An irrigation district's survey unit maps fields and canals in visible, near-infrared and thermal light. Hired aircraft come late and multirotors land too soon. The unit builds and repairs its own equipment and wants an electric fixed-wing survey drone, six a year, that two people carry in a van, launch from their existing rail and land on rough grass without a runway. Crews must be able to isolate the motor from outside with their hands clear of the propeller.

It must take equipment that the unit owns:
- Battery packs: 22.2 V, 16 Ah, 2.0 kg, 74 × 65 mm, 179 to 182 mm long.
- Three cameras: bodies 44 × 44 mm and up to 56 mm high, lenses reaching 28 mm below, and their computer.
- Launch carriage: four forks for 8 mm necks, in two pairs 379 mm apart. The rear pair is 25 mm lower, and left and right forks are 140 mm apart.

The workshop mills, turns, welds, prints, cuts sheet and wood, and assembles electronics. Outside suppliers offer laminating, casting, moulding, forming, extrusion and finishing.

| Need | Target or limit |
|---|---|
| Payload | 1.5 kg |
| Take-off mass | 7.5 kg |
| Motor power | 1,100 W |
| Endurance at 18 m/s | at least 60 min |
| Top airspeed; flight load | 25 m/s; 4 g |
| Launch | 8 g, leaving the rail at 15 m/s |
| Span | at most 3.0 m |
| Longest wing piece; longest other piece | 1.1 m; 1.45 m |
| Motor isolation | at least 250 mm behind the propeller's disc |
| Conditions | 0 to 40 °C, dry, dusty |
| Cost without battery, cameras, computer and autopilot | $6,000, tooling spread over two years |

The designer's answer:

**1. Loads first**

My estimate of the finished mass with the unit's cameras and computer is 8.3 kg, above the target, so I size the structure for 8.3 kg. The full payload makes it 8.8 kg, with 6 to 7 % more load at launch and on the wing.
- Launch: 8.3 × 8 × 9.81 = 651 N. If one pair of forks takes it all, each pin carries about 325 N.
- Battery at launch: 2.0 × 8 × 9.81 = 157 N rearward.
- Pull-up at 4 g: half the lift is 163 N, acting 0.65 m out, or 106 N m. The wing's own weight takes back about a fifth, leaving 85 N m in the middle.

**2. A wing that leaves the rail flying and fits the van**

At a lift coefficient of 1.2, a 0.71 m² wing stalls at 12.5 m/s, which leaves a margin below 15 m/s. A plain 200 mm chord on the same span gives 0.54 m² and 14.3 m/s, which is too close. The chord is therefore 280 mm in the centre, tapering to 226 mm at the tips, on a 2.7 m span.

Two half-wings would be 1.35 m long, over the limit, with their joint at the highest bending moment. Three 0.9 m panels fit, and each joint sees only 85 N × 0.41 m = 35 N m.

**3. Landing without wheels**

The aircraft lands on its belly.
- **Wing:** it sits on top of the body.
- **Tailplane:** it stands on top of the fin. At the fin's foot it would sweep through tall grass.
- **Propeller:** a pusher behind the wing would need separate tail booms, so the propeller goes on the nose. Its 172 mm radius reaches 44 mm below the belly, so the blades must fold. The controller brakes the motor and the wind lays them back.
- **Belly:** a 1 mm polycarbonate strip takes the wear, and a skid protects the rudder.

**4. Skins: cost against mass**

Hand-laid carbon would be lighter, but every skin of every aircraft then needs lay-up and cure. The cost aim decides for vacuum-formed ABS: 1.2 mm for the body and 0.7 mm for the wing. Eleven simple moulds make twelve formed pieces. The price is mass.

ABS is too soft to carry wing bending. Two 18 mm wide strips of 7075 aluminium with a plywood web do that, 1.5 mm thick in the centre panel and 1 mm in the outer ones. In the centre panel they lie about 32.5 mm apart, middle to middle, so the force is 85 / 0.0325 = 2.6 kN, or about 97 MPa. Milled foam lattices hold the section, with bays no wider than 35 mm across the chord.

Four 6 × 0.5 mm aluminium tubes stiffen the body's corners. Plywood bulkheads join them.

**5. Joints that go together in a field**

- **Outer panels:** an 18 × 25 mm phenolic laminate joiner enters 120 mm into each side. At its first lightening hole the stress is at most 22 MPa (37 N m with the full payload, on 1,670 mm³). A 6 mm pin sets the incidence and an M4 screw from below locks each side.
- **Centre panel:** two tapered pegs enter the rear bulkhead, then two M5 bolts go down into a saddle. The saddle is screwed to blocks that hook under the upper longerons, so lift doesn't rely on glue alone. It unscrews to let the cameras out.
- **Tailplane:** two M4 screws enter captive nuts in the fin cap. Two plywood spars run from there to the keel.

**6. Launch, payload and balance**

Two 10 mm aluminium bars cross the body and carry the launch pins. A pin's 325 N on a 6.75 mm lever pries with 2.2 N m, which gives 24 MPa in the bar beside its thread. The pin's M5 thread, if loose, would see 2.2 N m / 6.4 mm³ = 340 MPa, so its tightening torque must be worked out. Printed blocks pass the load to the shells and lower longerons.

The battery lies ahead of the wing and balances the tail. It bears on a plywood stop against the front bulkhead. A foam pad takes up the 3 mm spread in pack length.

The cameras stand in a row under the wing on one frame with four rubber dampers. Their windows sit above the sliding face. I estimate the centre of gravity at 77 mm behind the leading edge, within the 65 to 90 mm that I want.

**7. Torque at each axis**

Surface loads are 0.3 × dynamic pressure × length × chord² at 25 m/s (383 Pa).

| Axis | Needs | Has, steadily |
|---|---|---|
| Propeller, 7,500 rpm | about 0.8 N m at a power coefficient of 0.055 | 1.1 N m |
| Each aileron, 600 × 56 mm | 0.22 N m | 0.50 N m |
| Elevator, 594 × 60 mm | 0.25 N m | 0.39 N m |
| Rudder, 322 × 70 mm | 0.18 N m | 0.39 N m |

The motor drives the propeller directly at 400 rpm/V, so 1.1 N m takes 46 A. Its two 5 × 13 × 4 mm bearings carry the shaft. The firewall stands on two bearers that reach the nose former.

Four identical 10 mm thick servos give 0.4 N m each. Their 18 mm arms drive longer horns, which raises the torque. Polyester film hinges have no play and seal the gap.

**8. Power and leads**

1,100 W at 22.2 V is 50 A, so the controller is an 80 A type on 4 mm² wire. The arming plug sits on the left side, about 325 mm behind the propeller. Its shape doesn't fit the battery socket.

One board supplies servos, avionics and payload through fuses. Four stalled servos draw 4.8 A from its 5 A rail. Tail leads press into keyholes in the bulkheads. Aileron leads run in channels in the foam and are plugged by hand at each joint. Camera leads make a loop so that the frame can float. The airspeed probe sits 215 mm out, beyond the propeller's wash.

**9. Making six a year**

- **Skins, hatch, wear strip:** formed, then routed. The body's belly and deck have 1.5° of draft.
- **Ribs, bulkheads, fin spars, trays:** laser-cut plywood or laminate. Tabs on the battery tray and equipment deck locate the bulkheads.
- **Caps:** laser-cut 7075. **Longerons:** bent on a 250 mm radius.
- **Saddle and joiners:** milled phenolic laminate. **Foam cores:** milled.
- **Sockets, blocks, servo frames, horns:** printed in ASA, with no tooling.
- **Launch bars, pins, pegs, spinner:** turned aluminium; the yoke is milled.
- **Control surfaces:** sawn cedar strips.
- **Bought:** motor, blades, collet, controller, servos, connectors, dampers, electronics, screws.

**10. Assembly and service**

1. Slot the decks and bulkheads together. Bond longerons and blocks into both shells, then the frame into the left one.
2. Lay the boom's leads, then close with the right shell. Add wear strip, skid and launch pins.
3. Build each wing panel in its lower skin, lay leads and hoses, and bond on the upper skin.
4. Hinge the surfaces; fit servos and rods.
5. Fit motor, electronics and cameras from above, then the saddle.
6. Screw on the tailplane, bolt on the centre wing and slide on the outer panels.
7. Fit propeller and battery, close the hatch. The arming plug goes in last and comes out first.

**11. Check against the brief**

- **Payload 1.5 kg:** to be tested. The three cameras and computer fit and weigh 0.97 kg; the full 1.5 kg on the dampers at 8 g is still to be tried.
- **Take-off mass 7.5 kg:** missed. The estimate is 8.3 kg, or about 8.8 kg with the full 1.5 kg of payload; formed skins, foam cores and fin spars cost the difference. Question to the unit: is 8.8 kg plus the second supply acceptable, or is it worth paying for carbon skins, whose saving has still to be worked out?
- **Motor 1,100 W:** met as the motor's electrical rating. At 7,500 rpm the propeller takes about 630 W of shaft power.
- **Endurance 60 min:** to be tested. At a lift-to-drag ratio of 11 and 60 % drive efficiency, with 25 W for the electronics, the aircraft draws about 245 W. With 80 % of 355 Wh that gives 70 min, or 65 min with the full payload.
- **25 m/s and 4 g:** the servos have the torque; the wing is to be load-tested. Level speed is still to be flown; the propeller's pitch allows 0.254 × 125 = 32 m/s. I expect the curved centre skin to ripple at a strain of about 0.21 %. With a full payload, centre caps of 1 mm, taken alone, would reach 91 N m / 33 mm / 18 mm² = 153 MPa, or 153 / 71,700 = 0.21 %, which leaves no margin. At 1.5 mm they reach 91 N m / 32.5 mm / 27 mm² = 104 MPa, or 0.145 %, for about 45 g more aluminium. They carry the bending without the skin, at a fifth of 7075's yield strength of about 500 MPa.
- **Launch at 8 g and 15 m/s:** to be tested. The estimated stall is 12.5 m/s, or 12.9 m/s with the full payload and 13.4 m/s with it at 40 °C.
- **Landing on rough grass:** to be tested, for the belly strip, the skid and the blades' folding.
- **Span:** met, 2.70 m against 3.0 m.
- **Packed length:** met if the joiners travel in the outer panels, which are then 1.02 m long against 1.1 m; left in the centre panel they would make it 1.14 m. The body is 1.30 m even with its tailplane on, against 1.45 m.
- **Isolation:** met, about 325 mm behind the disc against 250 mm. At rest, the tip of a folded blade lies about 190 mm ahead of the plug.
- **Battery, cameras, carriage:** met. Packs of up to 182 mm lie in 186 mm; the bay takes 56 mm bodies with 28 mm lenses; the pins' 8 mm necks stand 379 mm apart, 140 mm across and 25 mm lower at the rear.
- **0 to 40 °C and dust:** to be tested, above all the dark hatch in full sun, which must be painted white if it softens.
- **Cost:** not costed. Formed ABS, laser-cut plywood, printed fittings and four identical servos serve it. Parts, work and a twelfth of the tooling must still be added up against $6,000.

One more need is missed, control after an electrical failure: the model has no second supply, so a failed board or battery takes the controls with it, and the aircraft can hit someone. Before release, a second supply must keep autopilot, receiver and servos working when either fails; its capacity and mass have still to be worked out.

design.py (build123d, millimetres) builds the pieces and their assembly, and ends with product, the parts list, where each made piece names the folder of its shop programs. Its other words: bodies: what moves as one, the first standing still; joins: how the copies of a body hold; joints: a tree, each at 0 in the pose drawn; stops: copies that meet at the end of a range; loops: pins that close a linkage; cables: drawn only; order: each copy with the way it comes from, and how far; show: about six seconds of the product at work; stands: false if it is held, hung or bolted down; mounted: what a wall, door or bench holds; yearly: how many are made in a year; spec: the ratings, loads, sizes and flows of such a product; drives: what moves each axis; tools: tool points with their payload; balances: it walks, flies, swims or balances. Part 1 of 4:

FILE: design.py
import math
from functools import cache
from typing import NamedTuple

from build123d import *

# x runs along the right wing, y forward from the wing's leading edge, z up from the lowest point of the belly.

GLUE, FILLED = 0.05, 0.15  # bond lines: plain, and with filler against a formed face that is curved both ways
PLY = 3  # ribs, bulkheads and trays
PILOT, HORN_CLEARANCE = 1.7, 2.4  # for the 2.2 tapping screws
LOW = (Align.CENTER, Align.CENTER, Align.MIN)
HIGH = (Align.CENTER, Align.CENTER, Align.MAX)
SIDES = (1, -1)  # right, left

# ---- Fuselage. Rows: y, half width, belly, deck, lower and upper corner radius
BODY = [(327, 23, 105, 151, 22, 22), (300, 35, 91, 164, 30, 30), (260, 47, 70, 176, 33, 33), (200, 58, 43, 187, 30, 32),
        (150, 63, 28, 190, 24, 29), (100, 66, 22, 189, 20, 27), (0, 68, 16, 187, 18, 24), (-150, 68, 7, 168, 18, 18),
        (-250, 66, 2, 146, 18, 16), (-290, 64, 1, 143, 18, 16), (-380, 56, 6, 130, 17, 16), (-500, 43, 17, 118, 15, 15),
        (-620, 30, 27, 115, 13, 14), (-720, 19, 35, 113, 10, 15), (-790, 8.7, 40, 107, 6, 7.5), (-823, 6.2, 42, 104, 5, 5)]
NOSE_Y, POST_Y = BODY[0][0], BODY[-1][0]
SHELL, DRAFT, OVERRUN = 1.2, 1.5, 4  # the mould runs on beyond the trimmed ends
PARTING = 0.09  # half the bond line between the shells
FIN = [(85, -612), (106, -618), (122, -636), (140, -649), (165, -657), (250, -675), (363, -699)]  # z, leading edge
FIN_TOP, FIN_HALF, FIN_SLOPE = FIN[-1][0], 6, 4.3
FIN_BLEND = [(80, 5), (100, 5), (108, 5), (114, 3), (122, 1), (138, 0), (150, 0)]  # z, what the fin's nose swells by toward the boom
HATCH_LINE = [(-6, 162), (50, 158), (100, 152), (180, 140), (235, 134), (272, 144), (298, 162), (312, 180)]  # y, z
HATCH_GAP = 0.2
BAY_END, BAY_DIP, TRIM_R = -254, 139, 6.5  # the opening under the wing
INLETS, INLET_D = [(294, 133), (301, 101)], 11  # cooling air: y, z
CHIN_INLETS, CHIN_INLET_X, CHIN_INLET_D = (232, 278), 21, 20  # y: a pair ahead of the controller, one on the left under the motor
OUTLETS, OUTLET_Z, OUTLET = (-340, -365, -390), 66, (50, 12)  # slots in the boom's left side: y
DRAINS, DRAIN_D = [(136, 42), (53, 37), (-293, 56), (-577, 42)], 3  # small holes low in the right side: y, z
VENTS, VENT_D = [(25, 88), (33, 90), (26, 99), (33, 103), (27, 114), (23, 124), (31, 124), (27, 134)], 3.5  # x, y
KNOB_Y, KNOB_D, KNOB_H, KNOB_RIM, KNOB_STUD = 57, 26, 7, 4, 12
FLUTES, FLUTE_D, FLUTE_AT = 12, 4, 14.3  # in the knob's rim
KNOB_DOME = ((KNOB_D / 2) ** 2 + (KNOB_H - KNOB_RIM) ** 2) / (2 * (KNOB_H - KNOB_RIM))
TONGUE_TIP, TONGUE_W, LATCH_GAP = 311, 20, 2.6  # the latch's rubber is squeezed from 3 to this gap
HATCH_GUIDES, GUIDE = (115, 190), (20, 9, 5, 3)  # y; length, above and below the rim, thickness
LAUNCH_PINS, LAUNCH_HOLE = [(106, 49), (-273, 24)], 12.5  # y, z
LAUNCH_BAR, BAR_THREAD, BAR_SINK = (10, 126.6), 12, 7.6  # from pin to pin; its countersinks clear the threads' run-out
SWITCH_X, SWITCH_Y, SWITCH_D = 20, -309, 19
GPS_Y, ANTENNA_Y, SEAM_NOTCH = -378, -564, 7
ANTENNA_SCREWS = [(x, y) for y in (-589, -527) for x in (14, -14)]
ACCESS_AT, ACCESS, ACCESS_HOLE = (-609, 72), (42, 56, 1.5), (22, 32)
ACCESS_SCREWS = [(x, y) for x in (14.5, -14.5) for y in (21, -21)]
AERIAL_STRIPS, AERIAL_AT = [(91, 117, 64), (-211, 79, 48)], (70, 115)  # y, z, height; the grommet

ARMING_AT, DATA_AT, DATA_SOCKET = (13, 115), (54, 122), (14, 12)  # on the left side, by the wing's leading edge: y, z; diameter, depth
WEAR, WEAR_BOND, WEAR_PLAN = 1, 0.2, [(12, 220), (35, 120), (35, -300), (5, -750)]  # thickness, bond line; half width, y
SKID_W, SKID_Z = 6, 37  # the tail meets the ground before the rudder does, up to 8 degrees nose up

# ---- Inside the fuselage
TUBE_D, TUBE_WALL, TUBE_BEND = 6, 0.5, 250  # longerons
FIREWALL, FORMER_Y, FRONT_Y, REAR_Y, BOOM_Y = 5, 251, 40, -262, -470  # each plate stands on its rear face
FIN_SPARS, FIN_SPAR_T, FIN_NOSE = (-712, -798), 6, (170, 335, 7)  # y of each rear face; the strip in the leading edge: z from, to, depth
BAND, BAND_W, KEEL_BAND = 1.2, 24, (60, 2)  # over the shells' seam
BEARER_EDGE = [(36, 254), (36, 262), (24, 296), (24, 311), (18, 315), (18, 322)]  # clear of guard, bell and stator: x, y
GUARD, GUARD_Z, GUARD_SCREWS = (70, 48, 4), 124, [(x, 116) for x in (31, -31)]
BRIDGE_Y, LEAD_D = (286, 304), 4  # the motor's leads are held down between these stations
TRAY_Z, TRAY_T, DECK_Z, TAB = 74, 6, 47, 12
TRAY_TABS, DECK_TABS = 24, 42
BATTERY, STRAPS, STRAP_W = (74, 180, 65), (105, 215), 20
PAD, PAD_GAP, PAD_Z = (68, 16, 8), 6, 96  # foam ahead of the battery, squeezed to this gap: packs of 179 to 182 fit
BATTERY_Y = FORMER_Y - PAD_GAP - BATTERY[1] / 2
SOCKET_Z, SOCKET_SCREWS = 152, 16  # the battery's socket lies level with the hatch's rim
XT90, EC5 = (9, 20), (8.4, 21.5)  # the mouths of battery and arming socket: neither takes the other's plug
USB, USB_PORTS = (8.3, 2.6, 6.5), (-24, -38, -93, -10)  # USB-C; on the computer, y: three cameras, the data socket
AIRSPEED_PLUG_AT = (40, 134)  # on the front bulkhead: x, z
CONTROLLER, CONTROLLER_Y, SENSOR_AT = (32, 66, 14), 160, (27, 72)
TRAY_WINDOW, TRAY_WINDOW_Y = (38, 70), 107  # controller and current sensor pass through it
CLIPS = {REAR_Y: (54, (76, 88, 100)), BOOM_Y: (35, (54, 66, 78))}  # keyholes for rudder, elevator and antenna leads: x, heights
MOUNT_DEPTH, DOUBLER = 7, 6  # under the antenna; behind the access plate
CAMERAS, CAMERA_H, CAMERA_W, CAMERA_SCREW = (-5, -55, -105), (42, 56, 56), 44, 18
BAY_Y, BELLY_TILT, PORT_D, WINDOW_D, WINDOW_UP = CAMERAS[1], 3.43, 34, 40, 10
BELLY_HOLE = (44, 146)
DAMPER, CARRIER = 10, 2  # rubber bobbins; the plates on them
CARRIER_Z = DECK_Z + PLY + DAMPER
CAMERA_DAMPERS = [(x, BAY_Y + y) for x in (31, -31) for y in (67, -67)]
PILOT_AT, PILOT_DAMPERS = (-29, -198), [(x, y) for x in (19, -19) for y in (42, -42)]
BOARD_AT, BOARD, BOARD_RADIUS, SPACER = (31, -198), (60, 108, 1.6), 3, 6
BOARD_HOLES = [(x, y) for x in (23, -23) for y in (46, -46)]
COMPUTER_AT, COMPUTER, COMPUTER_FEET = (-49, BAY_Y), (18, 100, 70), 55
RADIO_X, RECEIVER_Y, RADIO_Y = 50, -37, -100
FUSE, FUSE_AT = (10, 22, 18), (-60, 18)
DECK_NUT_HOLE = 4.2  # takes the knurled shank of an M3 broaching nut

# ---- Wing. Section: share of the chord, upper face, lower face; both run straight from 70 % to the trailing edge
FOIL = [(0.0125, 0.020, -0.013), (0.03, 0.033, -0.019), (0.08, 0.057, -0.027), (0.17, 0.080, -0.033), (0.3, 0.094, -0.035),
        (0.45, 0.091, -0.031), (0.6, 0.073, -0.021), (0.7, 0.056, -0.016)]
CHORD, TIP_CHORD, PANEL = 280, 226, 900
SKIN, EDGE = 0.7, 0.75  # half the trailing edge
WING_Z, INCIDENCE, DIHEDRAL, CREST, SEAM = 166, 4, 1.5, 26.6, 0.1
OUTER_SKIN = PANEL - PLY
SWEEP = math.degrees(math.atan2(CHORD - TIP_CHORD, OUTER_SKIN))
BOLT_X, BOLT_Y, WASHER_H = 72, -72, 3
SADDLE, SADDLE_TOP = (168, 24, 10), -9.9
SADDLE_SCREW_X, SADDLE_BORE = 54, (10, 3)
PEG_X, PEG_Z, PEG_D, HOOK_Y, HOOK_PLUGS = 25, 131, 6, -232, 8  # the wing's rear fixing
PEG_L, PEG_TAPER, PEG_SINK = 40, (2, 6), 8.3  # its tip's diameter and length; the bulkhead's countersink
MEMBER_Y, CAP, CAP_W, CAP_TIP = -86, (1.5, 1), 18, 10  # compression members; caps' thickness: centre panel, outer ones
CORE_INSET, CORE_TAIL, CORE_CORNER = SKIN + 0.1, 14, 6.5  # foam cores: under the outer face, short of the trailing edge; pockets' radius
CORE_WALL, NOSE_BAYS, REAR_BAY, CORE_END = 4, [(-8, -35), (-39, -70.3)], 35, 10  # their windows: y from, to; width; solid foam behind the last
CHANNEL, CHANNEL_TOP, REBATE_TOP, PIN_ROOM = 14, 13, 5, 8  # ways for leads and hoses, cut from below; for the incidence pin
JOINER, JOINER_Z, ENGAGED, JOINER_PLAY = (18, 25), 8.4, 120, 0.3
SOCKET_W, SOCKET_END, FORK, LOCK_AT, LOCK_SEAT, LOCK_HOLE = 23, 124, 12, 60, 2, 8.5
INCIDENCE_PIN, JOINT_PLUG = (-200, 5.5), (-125, 8)  # y, z in the end ribs
PLUG, PLUG_WINDOW = (10, 5, 12), (18, 12)  # three pins at 2.54; the root rib's opening round a plug
PITOT_X, PITOT_Y, PITOT_HOLE, PITOT_SCREWS, AIRSPEED_X = -215, -48, 8, 12, 30  # under the left wing, outside the propeller's wash
PITOT_BLOCK = (18, 2 * PITOT_SCREWS + 10, 9)
PITOT, PITOT_DROOP, PITOT_FLANGE = (6, 38, 128), 7, 1.5  # tube, stem, head: the mouth lies 80 ahead of the wing and 58 under it

# ---- Tail. Tailplane rows: x, chord ahead of the hinge, share of the full thickness
TAIL = [(0, 157, 1), (80, 152, 1), (160, 143, 1), (235, 132, 1), (265, 119, 1), (283, 98, 0.9), (293, 66, 0.65), (297, 30, 0.4)]
TAIL_Y, TAIL_Z, TAIL_HALF, TAIL_SLOPE, TAIL_SKIN = -855, 375, 4.2, 3.3, 1.15
TAIL_SPAN = 2 * TAIL[-1][0]
TAIL_SCREWS, TAIL_SEAT, TAIL_PLUG_Y, TAIL_BLOCK = (-723, -812), 4, -745, 44
TAIL_NUT_Z, TAIL_NOSE = 354, (250, 4, 14, 8)  # the strip in the leading edge: half span, from, to, thickness
TAIL_SPAR, TAIL_WEB, TAIL_WEB_Y, CAP_DEPTH = (524, 6), 10, 82, 14

# ---- Control surfaces, each hinged on one skin by a strip
HINGE_GAP, STRIP_W, STRIP_T = 1, 16, 0.1  # the film bends freely over twice the gap: 1.1 % of strain at 25 degrees
AILERON_X, AILERON, AILERON_RANGE = 430, (600, 56), (-20, 15)  # from the panel's root; length, chord; up, down
ELEVATOR, ELEVATOR_RANGE, ELEVATOR_X = (TAIL_SPAN, 60), (-20, 20), 18.5
RUDDER_Z, RUDDER_TOP, RUDDER_FOOT, RUDDER_CHORD, RUDDER_RANGE = 213, 364, 42, 70, (-25, 25)
RUDDER_MITRES, RUDDER_STRIP = (25, 4), (48, 360)
HORN_SCREWS, HORN_T, HORN_FOOT, HORN_EYE, BACKPLATE = [(4.3, -16), (-4.3, -16)], 2, 1.5, 2.1, (14, 10, 0.5)
AILERON_HORN, TAIL_HORN = (-4, -25), (-3, 20)  # the hole, from the hinge: ahead, out
SERVO, SERVO_MID, SERVO_LUGS = (30, 30, 10), (-18.5, -7.5), [(-22, -7.5 + y) for y in (18.5, -18.5)]
ARM, LUG_T = 18, 1.5
COVER_D, COVER_T, COVER_AT, COVER_UP, COVER_SCREWS = 60, 1, (-12, -7.5), 7, 26
# Servo shafts, from the hinge: ahead, out, tilt
AILERON_SERVO, ELEVATOR_SERVO, RUDDER_SERVO = (79, -25, -13.3), (79, 6.2, -TAIL_SLOPE), (79, -8, -1.3)
ROD_D, ROD, ROD_THREAD, CLEVIS, CLEVIS_W = 2, 54, 12, 20, 5.5

# ---- Propeller
THRUST_Z, SPINNER_GAP, YOKE_ANGLE, BLADE_HANG, BLADE_FOLD = 128, 2, 32, 15, (56, 57)
SHAFT_D, FIREWALL_BORE, MOTOR_SINK, MOTOR_SCREWS = 5, 12, 6.8, 12.5  # four M3 on a circle of 25
SPINNER_D, SPINNER_L, SPIGOT_D, RIM, BACK_H = 45, 51, 36, 1.5, 7
CONE = (10.4, 8.2)  # the collet's taper over the backplate's height
YOKE, PIVOT, ROOT_W = (14, 8), 28, 8
PIVOT_Z, GRUB_Z = BACK_H + YOKE[1] / 2, 4.3
GRUB_GROOVE, STUD_END = (3.2, 0.7), 25.5  # the set screws' tips lie in the groove
BLADE = [(5, 7.6, 7), (11, 9.5, 5.6), (24, 20, 4.2), (42, 29, 3.4), (64, 30, 2.8), (88, 26, 2.2), (112, 19, 1.7), (132, 11, 1.2), (144, 5, 0.8)]  # from the pin: length, chord, thickness
BLADE_PITCH = 254

WING = Pos(0, 0, WING_Z) * Rot(INCIDENCE, 0, 0)
OUTER = {s: WING * Pos(s * (PANEL / 2 + SEAM), 0, CREST) * Rot(0, -s * DIHEDRAL, 0) * Pos(0, 0, -CREST) for s in SIDES}
TAILPLANE = Pos(0, TAIL_Y, TAIL_Z)
MOTOR = Pos(0, NOSE_Y - FIREWALL, THRUST_Z) * Rot(-90, 0, 0)
PROPELLER = MOTOR * Pos(0, 0, FIREWALL + SPINNER_GAP) * Rot(0, 0, YOKE_ANGLE)
PIVOTS = [PROPELLER * Rot(0, 0, a) * Pos(PIVOT, 0, PIVOT_Z) for a in (0, 180)]
ACROSS = Location(Plane.YZ)  # a flat piece standing along the body
UPRIGHT = Rot(90, 0, 0)  # a flat piece standing across it


def tan(degrees):
    return math.tan(math.radians(degrees))


def between(rows, at):
    """The row at this station, on curves that pass through the given rows and never overshoot them."""
    rows = sorted(rows)
    rates = [[(v - u) / (b[0] - a[0]) for u, v in zip(a, b)] for a, b in zip(rows, rows[1:])]
    slopes = [rates[0], *([2 * p * q / (p + q) if p * q > 0 else 0 for p, q in zip(a, b)] for a, b in zip(rates, rates[1:])), rates[-1]]
    if not rows[0][0] < at < rows[-1][0]:
        k = -1 if at > rows[0][0] else 0
        return [v + s * (at - rows[k][0]) for v, s in zip(rows[k], slopes[k])][1:]
    k = max(i for i, r in enumerate(rows) if r[0] <= at)
    h = rows[k + 1][0] - rows[k][0]
    t = (at - rows[k][0]) / h
    return [(1 + 2 * t) * (1 - t) ** 2 * a + t * (1 - t) ** 2 * h * p + t * t * (3 - 2 * t) * b + t * t * (t - 1) * h * q
            for a, b, p, q in zip(rows[k], rows[k + 1], slopes[k], slopes[k + 1])][1:]


def lines(*points):
    return [Edge.make_line(a, b) for a, b in zip(points, points[1:])]


def crossing(curve, axis, value):
    """The point of a curve that has this coordinate."""
    a, b = (0, 1) if tuple(curve @ 0)[axis] < tuple(curve @ 1)[axis] else (1, 0)
    for _ in range(24):
        a, b = ((a + b) / 2, b) if tuple(curve @ ((a + b) / 2))[axis] < value else (a, (a + b) / 2)
    return curve @ a


def both_sides(half):
    return half.fuse(half.mirror(Plane.YZ))


def other_hand(piece):
    with BuildPart() as p:
        add(piece)
        mirror(about=Plane.YZ, mode=Mode.REPLACE)
    return p.part


# ======================================================================================== the outer shapes
def body_row(y, inset=0.0):
    """Half width, belly, deck and corner radii of the fuselage at y, this far inside its outer face."""
    row, ahead, behind = (between(BODY, y + d) for d in (0, 1, -1))
    w, z0, z1 = (v + way * inset * math.hypot(1, (a - b) / 2) for v, a, b, way in zip(row, ahead, behind, (-1, 1, -1)))
    return w, z0, z1, min(row[3] - inset, w - 0.5), min(row[4] - inset, w - 0.5)


def body_corners(y, inset):
    """Centre and radius of the lower and the upper corner, and which way each lies from its flat."""
    w, z0, z1, r0, r1 = body_row(y, inset)
    return [(w - r, z + way * ((w - r) * tan(DRAFT) + r * math.hypot(1, tan(DRAFT))), r, way) for z, r, way in ((z0, r0, 1), (z1, r1, -1))]


def body_section(y, inset=0.0, past=0.0):
    """The right half of the fuselage's outline: a flat side, round corners, belly and deck with draft."""
    low, high = ([(-past, y, flat - way * past * tan(DRAFT)),
                  *((x + r * math.sin(a), y, z - way * r * math.cos(a)) for a in map(math.radians, (DRAFT, 45, 90)))]
                 for (x, z, r, way), flat in zip(body_corners(y, inset), body_row(y, inset)[1:3]))
    return Wire([*lines(*low[:2]), Edge.make_three_point_arc(*low[1:]), *lines(low[3], high[3]),
                 Edge.make_three_point_arc(*high[:0:-1]), *lines(high[1], high[0], low[0])])


@cache
def body_half(inset=0.0, past=0.0, steps=64):
    """The right half of the body, untrimmed at its open ends. It reaches past the middle by this length."""
    beyond = OVERRUN + inset
    stations = [POST_Y - beyond + (NOSE_Y - POST_Y + 2 * beyond) * k / steps for k in range(steps + 1)]
    return Solid.make_loft([body_section(y, inset, past) for y in stations])


def body_room():
    return body_half(SHELL + GLUE)


def tail_section(at, length, half, slope, inset, past, beyond, full=1.0, sweep=0.0, swell=0.0):
    """Half a tail section on the plane at: the hinge at x = 0, a flat flank, then an elliptic nose at x = length."""
    flank, nose = 0.35 * length, length - inset * math.hypot(1, min(abs(sweep), 4))
    high = lambda x: full * (half + tan(slope) * x) - inset
    curve = [(x := flank + (nose - flank) * math.sin(a), high(x) * math.cos(a) + swell * math.sin(2 * a)) for a in map(math.radians, range(0, 91, 15))]
    back = [(-beyond, -past), (-beyond, high(-beyond)), curve[0]]
    front = [(nose, 0), (nose, -past), back[0]] if past else [(nose, 0), back[0]]
    back, curve, front = ([at.from_local_coords(p) for p in points] for points in (back, curve, front))
    ends = [(at.x_dir + at.y_dir * tan(slope) * full) * (nose - flank), -at.y_dir * (high(nose) + 2 * swell)]
    return Wire([*lines(*back), Edge.make_spline(curve, ends, parameters=[k * math.pi / 12 for k in range(7)], scale=False), *lines(*front)])


def fin_section(z, inset=0.0, past=0.0, beyond=0.0, short=0.0):
    lead, above, below = (between(FIN, z + d)[0] for d in (0, 1, -1))
    return tail_section(Plane((0, POST_Y, z), (0, 1, 0), (0, 0, -1)), lead - POST_Y - short, FIN_HALF, FIN_SLOPE, inset, past, beyond,
                        sweep=(above - below) / 2, swell=between(FIN_BLEND, z)[0])


@cache
def fin_half(inset=0.0, past=0.0, steps=40):
    foot, beyond = FIN[0][0] - inset, OVERRUN + inset
    return Solid.make_loft([fin_section(foot + (FIN_TOP + beyond - foot) * k / steps, inset, past, beyond) for k in range(steps + 1)])


@cache
def hull_half(inset=0.0, past=0.0):
    return body_half(inset, past).fuse(fin_half(inset, past))


@cache
def tail_half(inset=0.0, past=0.0, beyond=0.0, steps=48):
    """The upper half of the tailplane, from its hinge line; its sections lie evenly along the leading edge. The skin thins toward the tips."""
    rows, run = [(-x, *r) for x, *r in TAIL[:0:-1]] + TAIL, [0]
    for a, b in zip(rows, rows[1:]):
        run.append(run[-1] + math.dist(a[:2], b[:2]))
    rows, sections = [(s, *r) for s, r in zip(run, rows)], []
    for k in range(steps + 1):
        x, length, full = between(rows, run[-1] * k / steps)
        at = Plane.YZ.offset(x * (1 - 2 * inset * math.sqrt(full) / TAIL_SPAN))
        sections.append(tail_section(at, length, TAIL_HALF, TAIL_SLOPE, inset * math.sqrt(full), past, beyond, full))
    return Solid.make_loft(sections)


@cache
def foil_edges(chord, side, inset=0.0):
    """The upper (1) or lower (-1) face of a wing section, flat: a curve from the leading edge, then a line to the trailing edge."""
    line = [Vector(0, 0), *(Vector(-a * chord, (u if side > 0 else l) * chord) for a, u, l in FOIL), Vector(-chord, side * EDGE)]
    knots, aft = [0, *(math.sqrt(a) + a for a, _, _ in FOIL)], (line[-1] - line[-2]).normalized()
    ends = [Vector(0, side * 0.17 * chord), aft * 0.63 * chord]
    curve = Edge.make_spline(line[:-1], ends, parameters=knots, scale=False)
    ways = [curve.tangent_at(p) for p in line[:-1]] + [aft]
    points = [p + Vector(-w.Y, w.X) * side * inset for p, w in zip(line, ways)]
    points[-1] -= aft * ((points[-1].X + chord) / aft.X)
    ends[0] *= 1 - inset / (0.03 * chord)
    return Edge.make_spline(points[:-1], ends, parameters=knots, scale=False), Edge.make_line(*points[-2:])


def foil_face(chord, inset=0.0, keep=1.0):
    """A whole wing section, with this share of its straight rear part."""
    (upper, top), (lower, bottom) = (foil_edges(chord, side, inset) for side in SIDES)
    return Face(Wire([upper, *lines(top @ 0, top @ keep, bottom @ keep, bottom @ 0), lower]))


@cache
def foil_z(chord, side, y, inset=0.0):
    curve, line = foil_edges(chord, side, inset)
    return crossing(curve if y > (curve @ 1).X else line, 0, y).Y


def chord_at(x):
    return CHORD - x * tan(SWEEP)


@cache
def wing_room(tapered):
    """The inside of the centre panel or of the right outer one."""
    ends = [(0, CHORD), (OUTER_SKIN, TIP_CHORD)] if tapered else [(-PANEL / 2, CHORD), (PANEL / 2, CHORD)]
    return Solid.make_loft([Plane.YZ.offset(x) * foil_face(c, SKIN + GLUE, 0.9).outer_wire() for x, c in ends], ruled=True)


@cache
def side_spot(y, z, side=1):
    """The fuselage's side at this place: z points out of it, and x forward on the right."""
    at, out = max(body_half().find_intersection_points(Axis((0, y, z), (1, 0, 0))), key=lambda hit: hit[0].X)
    out = Vector(side * out.X, out.Y, out.Z)
    return Location(Plane((side * at.X, at.Y, at.Z), Vector(0, 0, 1).cross(out), out))


@cache
def deck_spot(x, y):
    """The fuselage's top at this place: z points out of it."""
    at, out = max(body_half().find_intersection_points(Axis((abs(x) or 0.01, y, 0), (0, 0, 1))), key=lambda hit: hit[0].Z)
    out = Vector(math.copysign(out.X, x) if x else 0, out.Y, out.Z)
    return Location(Plane((x, y, at.Z), Vector(0, 1, 0).cross(out), out))


@cache
def belly_spot(x, y):
    """The right half's underside at this place: z points out of it."""
    at, out = min(body_half().find_intersection_points(Axis((x, y, 0), (0, 0, 1))), key=lambda hit: hit[0].Z)
    return Location(Plane(at, Vector(0, 1, 0).cross(out), out))


def wing_spot(x, y):
    """The centre panel's underside at this place: z points up into it."""
    ahead, behind = (foil_z(CHORD, -1, y + d) for d in (1, -1))
    return Pos(x, y, foil_z(CHORD, -1, y)) * Rot(math.degrees(math.atan((ahead - behind) / 2)), 0, 0)


def along_seam(start, end, width, insets, deck=False):
    """A band on the flat of belly or deck, from y to y, between two depths inside the outer face."""
    steps = round((end - start) / 15)
    with BuildPart() as p:
        with BuildSketch(Plane.YZ):
            with BuildLine():
                a, b = (Spline(*[(y := start + (end - start) * k / steps, body_row(y, inset)[1 + deck]) for k in range(steps + 1)]) for inset in insets)
                Line(a @ 0, b @ 0)
                Line(a @ 1, b @ 1)
            make_face()
        extrude(amount=width / 2 * math.hypot(1, tan(DRAFT)), dir=(1, 0, tan(-DRAFT if deck else DRAFT)))
        mirror(about=Plane.YZ)
    return p.part


def station(y, thick=PLY):
    """A plate across the body whose rear face stands at y."""
    return Pos(0, y + thick, 0) * UPRIGHT


BELLY = Pos(0, BAY_Y, body_row(BAY_Y)[1]) * Rot(BELLY_TILT, 0, 0)
SADDLE_AT = WING * Pos(0, BOLT_Y - 0.9, SADDLE_TOP - SADDLE[2])
BOLT_SEAT = (WING * Pos(0, BOLT_Y + 1.5, foil_z(CHORD, 1, BOLT_Y + 1.5))).position.Z + GLUE


# ======================================================================================== hinges and linkages
class Control(NamedTuple):
    """A control surface. hinge: x along it, y forward on the hinged skin, z out of that skin. unit: on the servo's shaft, z along its arm."""
    name: str
    hinge: Location
    unit: Location
    hand: int
    horn: tuple
    travel: tuple

    @property
    def case(self):
        return self.unit * Rot(0, 90 - 90 * self.hand, 0)

    @property
    def arm(self):
        return self.unit * Rot(0, 0, 90 - 90 * self.hand)

    @property
    def cover(self):
        return self.unit * Pos(self.hand * COVER_AT[0], COVER_AT[1], COVER_UP + COVER_T / 2)

    @property
    def pins(self):
        """The two clevises: x along the rod, y along the pin."""
        ends = (self.unit * Pos(0, 0, ARM)).position, (self.hinge * Pos(0, *self.horn)).position
        return [Location(Plane(a, b - a, (b - a).cross(Plane(self.arm).x_dir))) for a, b in (ends, ends[::-1])]

    @property
    def rod(self):
        a, b = (pin.position for pin in self.pins)
        return Location(Plane((a + b) / 2, z_dir=b - a))


AILERON_Y = -chord_at(AILERON_X) + AILERON[1]
AILERON_TOP, AILERON_BOTTOM = (foil_z(chord_at(AILERON_X), side, AILERON_Y) for side in SIDES)
AILERON_SLOPE, AILERON_RISE = (math.degrees(math.atan2(abs(z) - EDGE, AILERON[1])) for z in (AILERON_TOP, AILERON_BOTTOM))
AILERON_BAY = {s: Pos(s * AILERON_X, AILERON_Y, 0) * Rot(0, 0, s * SWEEP) for s in SIDES}


def control(name, hinge, servo, hand, horn, travel):
    ahead, out, tilt = servo
    return Control(name, hinge, hinge * Pos(0, ahead, out) * Rot(tilt, 0, 0) * Rot(0, 0 if horn[1] > 0 else 180, 0), hand, horn, travel)


CONTROLS = [
    *(control(name, OUTER[s] * AILERON_BAY[s] * Pos(0, 0, AILERON_TOP) * Rot(AILERON_SLOPE, 0, 0), AILERON_SERVO, -s, AILERON_HORN, AILERON_RANGE)
      for name, s in (("right aileron", 1), ("left aileron", -1))),
    control("elevator", TAILPLANE * Pos(ELEVATOR_X, 0, TAIL_HALF) * Rot(TAIL_SLOPE, 0, 0) * Pos(0, -HINGE_GAP, 0), ELEVATOR_SERVO, 1, TAIL_HORN, ELEVATOR_RANGE),
    control("rudder", Pos(FIN_HALF + FILLED, POST_Y, RUDDER_Z) * Rot(0, 90, 0) * Rot(FIN_SLOPE, 0, 0) * Pos(0, -HINGE_GAP, 0), RUDDER_SERVO, -1, TAIL_HORN, RUDDER_RANGE)]
AILERONS, (TO_ELEVATOR, TO_RUDDER) = CONTROLS[:2], CONTROLS[2:]
COVERED = [*AILERONS, TO_RUDDER]


# ======================================================================================== fuselage
@cache
def above_hatch_line(gap):
    with BuildSketch() as s:
        with BuildLine():
            line = Spline(*[(y, z + gap) for y, z in HATCH_LINE])
            Polyline(line @ 1, (HATCH_LINE[-1][0], 210), (-60, 210), (-60, 170), line @ 0)
        make_face()
    return s.sketch


@cache
def top_opening():
    """What is trimmed from both shells for the hatch and the wing, seen from the side."""
    wing = Pos(0, WING_Z) * Rot(0, 0, INCIDENCE)
    with BuildSketch() as s:
        add(above_hatch_line(0))
        with Locations(wing):
            add(foil_face(CHORD, -0.15, 0.55))
            Polygon((-30, 5), (-30, 40), (-240, 40), (-240, 0), align=None)
        with Locations((BAY_END, BAY_DIP)):
            RectangleRounded(36, 50, TRIM_R, align=Align.MIN)
    return s.sketch


@cache
def saddle_notch():
    with BuildSketch() as s:
        with Locations(Pos(SADDLE_AT.position.Y, SADDLE_AT.position.Z) * Rot(0, 0, INCIDENCE) * Pos(0, -2.2)):
            RectangleRounded(SADDLE[1] + 0.6, 20, 2.1, align=(Align.CENTER, Align.MIN))
    return s.sketch


SEAM_NOTCHES = [(0, y, body_row(y)[2]) for y in (GPS_Y, ANTENNA_Y)]


def shell_holes():
    """Place and diameter of the holes that are drilled in both shells, on the right one."""
    return [*((side_spot(y, z), INLET_D) for y, z in INLETS), (belly_spot(CHIN_INLET_X, CHIN_INLETS[0]), CHIN_INLET_D),
            *((Pos(side_spot(y, z).position) * Rot(0, 90, 0), LAUNCH_HOLE) for y, z in LAUNCH_PINS),
            (deck_spot(SWITCH_X, SWITCH_Y), SWITCH_D + 0.5), *((deck_spot(x, y), 2.5) for x, y in ANTENNA_SCREWS if x > 0)]


def right_holes():
    return [(side_spot(*AERIAL_AT), 6), *((side_spot(*ACCESS_AT) * Pos(x, y), 2.5) for x, y in ACCESS_SCREWS), *((side_spot(*at), DRAIN_D) for at in DRAINS)]


def left_holes():
    """As they would lie on the right shell."""
    return [(belly_spot(CHIN_INLET_X, CHIN_INLETS[1]), CHIN_INLET_D), (side_spot(*DATA_AT), DATA_SOCKET[0] + 0.5),
            *((side_spot(*ARMING_AT) * Pos(s * SOCKET_SCREWS, 0), 3.4) for s in SIDES)]


@cache
def shell():
    """Half the fuselage with its fin."""
    with BuildPart() as p:
        add(hull_half(0, 3))
        add(hull_half(SHELL, 4), mode=Mode.SUBTRACT)
        with Locations((PARTING, POST_Y, -10)):
            Box(100, NOSE_Y - POST_Y, FIN_TOP + 10, align=Align.MIN, mode=Mode.INTERSECT)
        for trim in (top_opening(), saddle_notch()):
            extrude(Plane.YZ.offset(-1) * trim, 80, dir=(1, 0, 0), mode=Mode.SUBTRACT)
        with Locations((0, BAY_Y, 0)):  # camera opening
            Box(*BELLY_HOLE, 60, mode=Mode.SUBTRACT)
        with Locations(*SEAM_NOTCHES):
            Box(SEAM_NOTCH, SEAM_NOTCH, 12, mode=Mode.SUBTRACT)
        for at, d in shell_holes():
            with Locations(at):
                Cylinder(d / 2, 9, mode=Mode.SUBTRACT)
    return p.part


def right_openings():
    """For the rudder's servo and behind the access plate, seen from the side."""
    with BuildSketch() as s:
        with Locations(tuple(TO_RUDDER.cover.position)[1:]):
            Circle(COVER_D / 2 + 0.5)
        with Locations(ACCESS_AT):
            RectangleRounded(*ACCESS_HOLE, 4)
    return s.sketch


def left_openings():
    """For the arming socket and the cooling air, seen from the side"""
    with BuildSketch() as s:
        with Locations(ARMING_AT):
            RectangleRounded(EC5[1] + 3.6, EC5[0] + 3.6, 3.5)
        with Locations(*[(y, OUTLET_Z) for y in OUTLETS]):
            SlotOverall(*OUTLET, rotation=90)
    return s.sketch


def pierced_shell(openings, holes):
    with BuildPart() as p:
        add(shell())
        extrude(Plane.YZ * openings, 80, dir=(1, 0, 0), mode=Mode.SUBTRACT)
        for at, d in holes:
            with Locations(at):
                Cylinder(d / 2, 9, mode=Mode.SUBTRACT)
    return p.part


def make_right_shell():
    return pierced_shell(right_openings(), right_holes())


def make_left_shell():
    return other_hand(pierced_shell(left_openings(), left_holes()))


BAND_INSET = SHELL + FILLED


def make_keel_band():
    """Backs the seam and doubles the belly where it touches down."""
    return along_seam(BOOM_Y + PLY + 0.5, REAR_Y - 0.5, KEEL_BAND[0], (BAND_INSET, BAND_INSET + KEEL_BAND[1]))


def make_deck_band():
    """Backs the seam on top of the boom"""
    with BuildPart() as p:
        add(along_seam(BOOM_Y + PLY + 0.5, REAR_Y - 0.5, BAND_W, (BAND_INSET, BAND_INSET + BAND), deck=True))
        with Locations(*[deck_spot(s * SWITCH_X, SWITCH_Y) for s in SIDES]):  # clear of the switches' nuts
            Cylinder(14, 12, mode=Mode.SUBTRACT)
        with Locations(SEAM_NOTCHES[0]):
            Cylinder(SEAM_NOTCH / 2, 12, mode=Mode.SUBTRACT)
    return p.part


FIN_NOSE_ENDS = [Vector(0, between(FIN, z)[0] - FIN_NOSE[2], z) for z in FIN_NOSE[:2]]
FIN_NOSE_AT = Location(Plane(FIN_NOSE_ENDS[0], (-1, 0, 0), (FIN_NOSE_ENDS[1] - FIN_NOSE_ENDS[0]).cross(Vector(1, 0, 0))))


def make_fin_nose_strip():
    """Backs the seam in the fin's leading edge; its flanks leave room for the sheet, which stays thickest there"""
    with BuildPart() as p:
        Box(4.5, (FIN_NOSE_ENDS[1] - FIN_NOSE_ENDS[0]).length, 12, align=(Align.MAX, Align.MIN, Align.MIN))
        add(FIN_NOSE_AT.inverse() * Pos(-2 * FILLED, 0) * fin_half(BAND_INSET, 4), mode=Mode.INTERSECT)
        mirror(about=Plane.YZ)
    return p.part


@cache
def hatch_outline():
    with BuildSketch() as s:
        add(above_hatch_line(HATCH_GAP))
        with Locations(Pos(0, WING_Z) * Rot(0, 0, INCIDENCE)):
            add(foil_face(CHORD, -0.5), mode=Mode.SUBTRACT)
        with Locations((0.5, WING_Z), (-33, 250)):
            Rectangle(80, 100, align=Align.MAX, mode=Mode.SUBTRACT)
    return s.faces().sort_by(SortBy.AREA)[-1]


def hatch_holes():
    return [(deck_spot(0, KNOB_Y), 4.5), *((deck_spot(s * x, y), VENT_D) for s in SIDES for x, y in VENTS)]


def make_hatch():
    with BuildPart() as p:
        add(body_half())
        add(body_half(SHELL, 4), mode=Mode.SUBTRACT)
        extrude(Plane.YZ.offset(-1) * hatch_outline(), 80, dir=(1, 0, 0), mode=Mode.INTERSECT)
        mirror(about=Plane.YZ)
        for at, d in hatch_holes():
            with Locations(at):
                Cylinder(d / 2, 9, mode=Mode.SUBTRACT)
    return p.part


def make_hatch_tongue():
    """Its tip hooks under the nose, whose round roof keeps it in the middle"""
    roof = lambda y, down: (y, body_row(y, SHELL)[2] - down)
    with BuildPart() as p:
        with BuildSketch(Plane.YZ):
            Polygon(roof(TONGUE_TIP, 2), roof(TONGUE_TIP - 2, 1.5), roof(TONGUE_TIP - 5, 2.8), roof(296, 2.6), roof(295, -1), roof(279, -1),
                    roof(274, 2), roof(274, 6), roof(TONGUE_TIP - 3, 6), roof(TONGUE_TIP, 4), align=None)
        extrude(amount=TONGUE_W / 2, both=True)
        add(both_sides(body_half(SHELL + FILLED)), mode=Mode.INTERSECT)
    return p.part


def make_hatch_guide():
    """Bonded inside the hatch; its sloping foot finds the shell's rim and keeps the hatch from moving aside"""
    length, above, below, thick = GUIDE
    with BuildPart() as p:
        with BuildSketch(Plane.YZ):
            Polygon((above, 0), (above, -thick), (-below, -thick), (-below, 1 - thick), (-2, -0.2), (1.5, -0.2), (2, 0), align=None)
        extrude(amount=length / 2, both=True)
    return p.part


def guide_seat(y, side):
    rim = crossing(above_hatch_line(0).edges().filter_by(GeomType.BSPLINE)[0], 0, y).Y
    return side_spot(y, rim, side) * Pos(0, 0, -SHELL - FILLED)


def make_hatch_knob():
    with BuildPart() as p:
        with BuildSketch(Plane.XZ):
            with BuildLine():
                Polyline((0, KNOB_H), (0, -KNOB_STUD), (1.5, -KNOB_STUD), (2, 0.5 - KNOB_STUD), (2, 0), (KNOB_D / 2, 0), (KNOB_D / 2, KNOB_RIM))
                RadiusArc((KNOB_D / 2, KNOB_RIM), (0, KNOB_H), -KNOB_DOME)
            make_face()
        revolve(axis=Axis.Z)
        with PolarLocations(FLUTE_AT, FLUTES):
            Cylinder(FLUTE_D / 2, KNOB_H, align=LOW, mode=Mode.SUBTRACT)
    return p.part


def latch_seat():
    return Pos(deck_spot(0, KNOB_Y).position) * Pos(0, 0, -SHELL - LATCH_GAP)


def make_latch_bracket():
    """Takes the knob's insert"""
    back = FRONT_Y + PLY - KNOB_Y
    with BuildPart() as p:
        with BuildSketch(Plane.YZ):
            Polygon((back, 0), (back, -26), (back + 3, -26), (8, -10), (8, 0), align=None)
        extrude(amount=10, both=True)
        Cylinder(2.5, 9, align=HIGH, mode=Mode.SUBTRACT)
    return p.part


def make_latch_washer():
    """Holds the knob against shaking loose"""
    with BuildPart() as p:
        with BuildSketch():
            Circle(4.5)
            Circle(2.1, mode=Mode.SUBTRACT)
        extrude(amount=3)
    return p.part


def longeron_points(upper):
    """Corners of the right longeron's centre line, which lies against the shell."""
    inset = SHELL + TUBE_D / 2 + FILLED
    if not upper:
        corners = {y: body_corners(y, inset)[0] for y in (215, 150, 90, 0, -150, -250, -310, -400, -480, -540, -600, -670, -715, -760)}
        return [Vector(x + r * math.sqrt(0.5), y, z - r * math.sqrt(0.5)) for y, (x, z, r, _) in corners.items()]
    under = (SADDLE_AT * Pos(0, 0, -TUBE_D / 2 - GLUE)).position
    heights = {290: 124, 250: 124, 190: 128, 110: 139, **{y: under.Z + (y - under.Y) * tan(INCIDENCE) for y in (10, -150, -280, -390)}, -445: 111, -490: 107.5, -530: 105.5, -724: 101.5}
    corners = {y: body_corners(y, inset)[1] for y in heights}
    return [Vector(x + math.sqrt(r * r - max(heights[y] - z, 0) ** 2), y, heights[y]) for y, (x, z, r, _) in corners.items()]


@cache
def longeron_path(upper):
    with BuildLine() as line:
        FilletPolyline(*longeron_points(upper), radius=TUBE_BEND)
    return line.wire()


def longeron(upper):
    path = longeron_path(upper)
    with BuildPart() as p:
        with BuildSketch(Plane(path @ 0, z_dir=path % 0)):
            Circle(TUBE_D / 2)
            Circle(TUBE_D / 2 - TUBE_WALL, mode=Mode.SUBTRACT)
        sweep(path=path)
    return p.part


def make_right_upper_longeron():
    return longeron(True)


def make_left_upper_longeron():
    return other_hand(longeron(True))


def make_right_lower_longeron():
    return longeron(False)


def make_left_lower_longeron():
    return other_hand(longeron(False))


def bulkhead_outline(y, levels=(True, False), thick=PLY):
    """What fits the shell between y and the plate's front face, with a seat for each longeron. Under the fin it reaches up to the cap."""
    with BuildSketch() as s:
        for face, mode in ((y, Mode.ADD), (y + thick, Mode.INTERSECT)):
            at = Plane.XZ.offset(-face)
            inside = (hull_half(BAND_INSET + GLUE, 4) & Face.make_rect(100, 1000, at)).face() if y < FIN[0][1] else Face(body_section(face, SHELL + GLUE))
            add(at.to_local_coords(inside), mode=mode)
        Rectangle(100, FIN_TOP - CAP_DEPTH, align=Align.MIN, mode=Mode.INTERSECT)
        for upper in levels:
            a, b = (crossing(longeron_path(upper), 1, face) for face in (y, y + thick))
            r = TUBE_D / 2 + 0.1
            with Locations((min(a.X, b.X) - r, (a.Z + b.Z) / 2 if upper else max(a.Z, b.Z) + r)):
                if upper:
                    RectangleRounded(40, 2 * r + abs(a.Z - b.Z), r - 0.05, align=(Align.MIN, Align.CENTER), mode=Mode.SUBTRACT)
                else:
                    RectangleRounded(40, 40, r, align=(Align.MIN, Align.MAX), mode=Mode.SUBTRACT)
        mirror(about=Plane.YZ)
    return s.faces().sort_by(SortBy.AREA)[-1]


def tab_slots(x, z, thick=PLY):
    with BuildSketch() as s:
        with Locations(*[(side * x, z + thick / 2) for side in SIDES]):
            Rectangle(TAB + 0.2, thick + 0.2)
    return s.sketch


def lead_clips(y):
    """Keyholes beside a bulkhead's window, into which the tail's leads are pressed."""
    x, heights = CLIPS[y]
    with BuildSketch() as s:
        with Locations(*[(x, z) for z in heights]):
            Circle(2.25)
            Rectangle(8, 2.2, align=(Align.MAX, Align.CENTER))
    return s.sketch


def make_nose_former():
    """The battery's front stop, open on top so that the motor can be drawn out"""
    with BuildPart() as p:
        with BuildSketch():
            add(bulkhead_outline(FORMER_Y, (True,)))
            with Locations((0, 104)):
                RectangleRounded(50, 120, 12, align=(Align.CENTER, Align.MIN), mode=Mode.SUBTRACT)
            with Locations((0, 134)):
                Rectangle(140, 80, align=(Align.CENTER, Align.MIN), mode=Mode.SUBTRACT)
            with Locations((0, 96)):  # motor leads
                RectangleRounded(20, 50, 5, align=(Align.CENTER, Align.MAX), mode=Mode.SUBTRACT)
            add(tab_slots(TRAY_TABS - 4, TRAY_Z, TRAY_T), mode=Mode.SUBTRACT)
        extrude(amount=PLY)
        with Locations(*[(*at, PLY) for at in GUARD_SCREWS]):
            CounterSinkHole(1.7, MOTOR_SINK / 2, counter_sink_angle=90)
    return p.part


def make_motor_guard():
    """Closes the former between motor and battery; a blow on the spinner presses it onto the former"""
    with BuildPart() as p:
        with BuildSketch():
            with Locations((0, GUARD_Z)):
                RectangleRounded(*GUARD[:2], 6)
            with Locations(*GUARD_SCREWS):
                Circle(1.5, mode=Mode.SUBTRACT)
        extrude(amount=GUARD[2])
    return p.part


BEARER_Z = longeron_points(True)[0].Z - TUBE_D / 2 - GLUE - PLY


def make_motor_bearer():
    """One each side, under the upper longeron: the firewall stands on them, and they on the nose former"""
    (_, rear), (_, front) = BEARER_EDGE[0], BEARER_EDGE[-1]
    corners = {y: body_corners(y, SHELL + FILLED)[0] for y in (rear + (front - rear) * k / 6 for k in range(7))}
    wall = [(x + math.sqrt(r * r - max(z - BEARER_Z, 0) ** 2), y) for y, (x, z, r, _) in corners.items()]
    with BuildPart() as p:
        with BuildSketch():
            with BuildLine():
                Polyline(wall[0], *BEARER_EDGE, wall[-1])
                Spline(*wall)
            make_face()
        extrude(amount=PLY, dir=(0, 0, 1))
    return p.part


def chin(y, up):
    """A point this far above the inside of the keel: y, z."""
    return y, body_row(y, SHELL + up)[1]


def make_lead_bridge():
    """Across the seam under the motor: holds its three leads 5 clear of the turning bell"""
    rear, front = BRIDGE_Y
    with BuildPart() as p:
        with BuildSketch(Plane.YZ):
            Polygon(chin(rear, -1), chin(front, -1), chin(front, LEAD_D + 2.4), chin(rear, LEAD_D + 2.4), align=None)
        extrude(amount=1.5 * LEAD_D + 4)
        add(body_half(BAND_INSET, 4), mode=Mode.INTERSECT)
        with BuildSketch(Plane.YZ):
            Polygon(chin(rear - 1, -2), chin(front + 1, -2), chin(front + 1, LEAD_D + 0.9), chin(rear - 1, LEAD_D + 0.9), align=None)
        extrude(amount=1.5 * LEAD_D + 0.5, mode=Mode.SUBTRACT)
        mirror(about=Plane.YZ)
    return p.part


def make_front_bulkhead():
    """Carries the latch and the sockets for battery and airspeed"""
    with BuildPart() as p:
        with BuildSketch():
            add(bulkhead_outline(FRONT_Y))
            Polygon((0, 183), (18, 183), (70, 152), (70, 200), (0, 200), align=None, mode=Mode.SUBTRACT)  # clear of the hatch
            split(bisect_by=Plane.YZ)
            with Locations((52, 90)):  # air and leads pass
                SlotOverall(62, 14, rotation=90, mode=Mode.SUBTRACT)
            mirror(about=Plane.YZ)
            with Locations((0, SOCKET_Z)):
                Rectangle(XT90[1] + 2.4, XT90[0] + 2.4, mode=Mode.SUBTRACT)
                with GridLocations(2 * SOCKET_SCREWS, 0, 2, 1):
                    Circle(1.7, mode=Mode.SUBTRACT)
            for z, w, h in ((114, 68, 48), (61.5, 80, 16), (36, 56, 12)):
                with Locations((0, z)):
                    RectangleRounded(w, h, 5, mode=Mode.SUBTRACT)
            add(tab_slots(TRAY_TABS, TRAY_Z, TRAY_T) + tab_slots(DECK_TABS, DECK_Z), mode=Mode.SUBTRACT)
        extrude(amount=PLY)
    return p.part


PEG_HOLES, PEG_HOLE = [(side * PEG_X, PEG_Z) for side in SIDES], PEG_D + 0.2


def make_rear_bulkhead():
    """Takes the wing's two pegs"""
    with BuildPart() as p:
        with BuildSketch():
            add(bulkhead_outline(REAR_Y))
            for z, w, h in ((88, 100, 60), (25, 76, 26)):
                with Locations((0, z)):
                    RectangleRounded(w, h, 10, mode=Mode.SUBTRACT)
            add(tab_slots(DECK_TABS, DECK_Z) + lead_clips(REAR_Y), mode=Mode.SUBTRACT)
        extrude(amount=PLY)
        with Locations(*[Pos(at) * Rot(180, 0, 0) for at in PEG_HOLES]):
            CounterSinkHole(PEG_HOLE / 2, PEG_SINK / 2, counter_sink_angle=90)
    return p.part


def make_boom_bulkhead():
    with BuildPart() as p:
        with BuildSketch():
            add(bulkhead_outline(BOOM_Y))
            with Locations((0, 67)):
                RectangleRounded(62, 78, 16, mode=Mode.SUBTRACT)
            add(lead_clips(BOOM_Y), mode=Mode.SUBTRACT)
        extrude(amount=PLY)
    return p.part


def make_fin_post():
    """Closes the tail and carries the rudder's loads"""
    with BuildPart() as p:
        with BuildSketch():
            add(Plane.XZ.offset(-POST_Y).to_local_coords(Face(body_section(POST_Y, SHELL + GLUE))))
            with Locations((0, FIN[0][0])):
                Rectangle(FIN_HALF - SHELL - GLUE, FIN_TOP - CAP_DEPTH - FIN[0][0], align=Align.MIN)
            mirror(about=Plane.YZ)
        extrude(amount=PLY)
    return p.part


def make_front_fin_spar():
    """From keel to cap in one piece, with all four longerons: it takes the tailplane's roll into the boom"""
    with BuildPart() as p:
        with BuildSketch():
            add(bulkhead_outline(FIN_SPARS[0], thick=FIN_SPAR_T))
            with Locations((0, 70)):  # the tail's leads and plugs pass
                SlotOverall(34, 18, rotation=90, mode=Mode.SUBTRACT)
        extrude(amount=FIN_SPAR_T)
    return p.part


def make_rear_fin_spar():
    """Behind the rudder's servo"""
    with BuildPart() as p:
        with BuildSketch():
            add(bulkhead_outline(FIN_SPARS[1], (), FIN_SPAR_T))
        extrude(amount=FIN_SPAR_T)
    return p.part


def firewall_radii():
    return [round(min(w, THRUST_Z - z0, z1 - THRUST_Z), 1) for w, z0, z1, *_ in (body_row(y, SHELL + GLUE) for y in (NOSE_Y - FIREWALL, NOSE_Y))]


MOTOR_HOLES = [(MOTOR_SCREWS * math.cos(a), MOTOR_SCREWS * math.sin(a)) for a in map(math.radians, range(45, 360, 90))]


def make_firewall():
    with BuildPart() as p:
        Cone(*firewall_radii(), FIREWALL, align=LOW)
        Cylinder(FIREWALL_BORE / 2, FIREWALL, align=LOW, mode=Mode.SUBTRACT)
        with Locations(*[(x, y, FIREWALL) for x, y in MOTOR_HOLES]):
            CounterSinkHole(1.7, MOTOR_SINK / 2, counter_sink_angle=90)
    return p.part

SADDLE_SCREWS = [(side * SADDLE_SCREW_X, 0) for side in SIDES]


def make_wing_saddle():
    """Screwed down on the upper longerons, so that the cameras lift out; its two M5 threads stand upright"""
    with BuildPart() as p:
        with BuildSketch():
            RectangleRounded(*SADDLE[:2], 8)
            with GridLocations(46, 0, 2, 1):
                SlotOverall(36, 10, mode=Mode.SUBTRACT)
        extrude(amount=SADDLE[2])
        with Locations(*saddle_threads()):
            Cylinder(2.5, 40, mode=Mode.SUBTRACT)
        with Locations(*[(x, y, SADDLE[2]) for x, y in SADDLE_SCREWS]):
            CounterBoreHole(2.75, SADDLE_BORE[0] / 2, SADDLE_BORE[1])
    return p.part


def make_saddle_block():
    """Hooks under the upper longeron and is bonded to it and to the shell: the wing's lift hangs on it"""
    wall, inner, r = body_row(BOLT_Y, SHELL + GLUE)[0], SADDLE_SCREW_X - 7, TUBE_D / 2 + 0.1
    with BuildPart() as p:
        with BuildSketch(Plane.XZ):
            Polygon((inner, 0), (inner, -12), (wall - 8, -16), (wall - 3, -34), (wall, -34), (wall, 0), align=None)
            with Locations((crossing(longeron_path(True), 1, BOLT_Y).X - r, -TUBE_D / 2 - GLUE - r)):
                RectangleRounded(20, 20, r, align=Align.MIN, mode=Mode.SUBTRACT)
        extrude(amount=SADDLE[1] / 2, both=True)
        with Locations(SADDLE_SCREWS[0]):
            Cylinder(3, 40, mode=Mode.SUBTRACT)
    return p.part


def saddle_threads():
    return [SADDLE_AT.inverse() * Pos(side * BOLT_X, BOLT_Y, SADDLE_AT.position.Z + SADDLE[2]) for side in SIDES]


def launch_seat(k, side=1):
    """The end of a launch bar: z points outward."""
    return Pos(side * LAUNCH_BAR[1] / 2, *LAUNCH_PINS[k]) * Rot(0, side * 90, 0)


def launch_block(k):
    """Spreads a launch bar's load into the shell and the lower longeron"""
    at, path = launch_seat(k).position, longeron_path(False)
    foot = crossing(path, 1, at.Y).Z + 1
    with BuildPart() as p:
        with Locations((at.X - 13, at.Y, foot)):
            Box(20, 21, at.Z + 9 - foot, align=(Align.MIN, Align.CENTER, Align.MIN))
        add(body_room(), mode=Mode.INTERSECT)
        with BuildSketch(Plane(path @ 0, z_dir=path % 0)):
            Circle(TUBE_D / 2 + GLUE)
        sweep(path=path, mode=Mode.SUBTRACT)
        with Locations(launch_seat(k)):
            Cylinder(LAUNCH_BAR[0] / 2 + 0.1, 40, mode=Mode.SUBTRACT)
            with Locations((0, 0, -0.4)):  # the pin's collar bears on the bar alone
                Cylinder(LAUNCH_HOLE / 2, 10, align=LOW, mode=Mode.SUBTRACT)
    return p.part


def make_right_front_block():
    return launch_block(0)


def make_left_front_block():
    return other_hand(launch_block(0))


def make_right_rear_block():
    return launch_block(1)


def make_left_rear_block():
    return other_hand(launch_block(1))


BAR_ENDS, BAR_CHAMFER = [Rot(a, 0, 0) * Pos(0, 0, LAUNCH_BAR[1] / 2) for a in (0, 180)], 0.3


def make_launch_bar():
    """Across the body, bonded into both blocks: it takes the pins' preload and their prying, 2 N m in a launch at 8 g"""
    with BuildPart() as p:
        Cylinder(LAUNCH_BAR[0] / 2, LAUNCH_BAR[1])
        chamfer(p.edges().filter_by(GeomType.CIRCLE), BAR_CHAMFER)
        with Locations(*BAR_ENDS):
            CounterSinkHole(2.5, BAR_SINK / 2, BAR_THREAD, counter_sink_angle=90)
    return p.part


DRIVER_SLOT = 1.5
LAUNCH_PIN = [(0, -10), (2, -10), (2.5, -9.5), (2.5, 0), (6, 0), (6, 3.5), (4, 3.5), (4, 10), (5, 10), (5, 11.5), (4.5, 12), (0, 12)]


def make_launch_pin():
    """Its collar is screwed tight on the bar's end, through the shell; its neck lies in a fork of the launcher's carriage."""
    with BuildPart() as p:
        with BuildSketch(Plane.XZ):
            Polygon(*LAUNCH_PIN, align=None)
        revolve(axis=Axis.Z)
        with Locations((0, 0, LAUNCH_PIN[-1][1])):  # for a screwdriver
            Box(12, DRIVER_SLOT, DRIVER_SLOT, align=HIGH, mode=Mode.SUBTRACT)
    return p.part


PORTS = [(0, y - BAY_Y) for y in CAMERAS]


def wear_outline():
    with BuildSketch() as s:
        Polygon(*WEAR_PLAN[::-1], *[(-x, y) for x, y in WEAR_PLAN], align=None)
        fillet(s.vertices().group_by(Axis.Y)[-1], 10)
        with Locations(*[(0, y) for y in CAMERAS]):
            Circle(PORT_D / 2, mode=Mode.SUBTRACT)
    return s.sketch


def make_wear_strip():
    """Straps the keel's seam from chin to skid and takes the touchdown."""
    (_, front), (half, _), *_, (_, rear) = WEAR_PLAN
    with BuildPart() as p:
        add(along_seam(rear - OVERRUN, front + OVERRUN, 2 * (half + OVERRUN), (-WEAR_BOND, -WEAR_BOND - WEAR)))
        extrude(wear_outline(), 60, both=True, mode=Mode.INTERSECT)
    return p.part


def make_tail_skid():
    """Ends the wear strip under the fin post"""
    front = WEAR_PLAN[-1][1] - 0.5
    with BuildPart() as p:
        with BuildSketch(Plane.YZ):
            Polygon((front, body_row(front)[1] - WEAR_BOND - WEAR), (front, 48), (POST_Y, 48), (POST_Y, SKID_Z + 2), (POST_Y + 2, SKID_Z), align=None)
        extrude(amount=SKID_W / 2, dir=(1, 0, 0))
        add(body_half(-FILLED, 4), mode=Mode.SUBTRACT)
        mirror(about=Plane.YZ)
    return p.part


WINDOW_FRAME = (BELLY_HOLE[0] + 8, BELLY_HOLE[1] + 8)
WINDOW_FOOT = SHELL + GLUE + WINDOW_FRAME[0] / 2 * tan(DRAFT)


def make_window_frame():
    """Holds the panes well above the sliding face"""
    with BuildPart() as p:
        with BuildSketch():
            RectangleRounded(*WINDOW_FRAME, 6)
        extrude(amount=1.5)
        with Locations(*PORTS):
            Cylinder(WINDOW_D / 2 + 2, WINDOW_UP - WINDOW_FOOT + 2, align=LOW)
            Cylinder(PORT_D / 2 + 1, 30, mode=Mode.SUBTRACT)
        with Locations(*[(x, y, WINDOW_UP - WINDOW_FOOT) for x, y in PORTS]):
            Cylinder(WINDOW_D / 2 + 0.4, 5, align=LOW, mode=Mode.SUBTRACT)
    return p.part


def make_battery_tray():
    with BuildPart() as p:
        with BuildSketch():
            edge = [(BATTERY[0] / 2, FRONT_Y + PLY), (BATTERY[0] / 2, FORMER_Y - 14), (BATTERY[0] / 2 - 5, FORMER_Y)]
            Polygon(*edge, *[(-x, y) for x, y in edge[::-1]], align=None)
            with Locations(*[(0, y + way * (STRAP_W / 2 + 3.5)) for y in STRAPS for way in SIDES]):  # ears that keep the straps
                RectangleRounded(BATTERY[0] + 6, 6, 2)
            with Locations(*[(side * x, y + PLY / 2) for side in SIDES for x, y in ((TRAY_TABS, FRONT_Y), (TRAY_TABS - 4, FORMER_Y))]):
                Rectangle(TAB, PLY)
            with Locations((0, TRAY_WINDOW_Y)):
                RectangleRounded(*TRAY_WINDOW, 2, mode=Mode.SUBTRACT)
            with Locations((0, FORMER_Y)):  # for the motor's plugs
                RectangleRounded(20, 90, 6, mode=Mode.SUBTRACT)
        extrude(amount=TRAY_T)
    return p.part


def make_battery_stop():
    """Takes the battery's weight at the launch into the bulkhead, and fixes the balance"""
    with BuildPart() as p:
        with BuildSketch():
            RectangleRounded(60, BATTERY_Y - BATTERY[1] / 2 - FRONT_Y - PLY, 2, align=(Align.CENTER, Align.MIN))
        extrude(amount=TRAY_T)
    return p.part


def make_battery_pad():
    """Presses the battery against its stop"""
    with BuildPart() as p:
        with BuildSketch():
            RectangleRounded(*PAD[:2], 3)
        extrude(amount=PAD[2])
    return p.part


def make_controller_stirrup():
    """Under the tray: the controller slides into it and lies there, whatever its tape does when warm"""
    wide, deep = CONTROLLER[0] + 0.6, CONTROLLER[2] + 3.2
    with BuildPart() as p:
        with BuildSketch():
            Rectangle(wide + 4, deep + 2, align=(Align.CENTER, Align.MAX))
            Rectangle(wide + 24, 2, align=(Align.CENTER, Align.MAX))
            Rectangle(wide, deep, align=(Align.CENTER, Align.MAX), mode=Mode.SUBTRACT)
        extrude(amount=14)
    return p.part


def shifted(points, by):
    return [(x + by[0], y + by[1]) for x, y in points]


DAMPERS = CAMERA_DAMPERS + shifted(PILOT_DAMPERS, PILOT_AT)
SPACERS = shifted(BOARD_HOLES, BOARD_AT)
COMPUTER_SCREWS = shifted([(0, way * COMPUTER_FEET) for way in SIDES], COMPUTER_AT)
DECK_THREADS = DAMPERS + SPACERS + COMPUTER_SCREWS
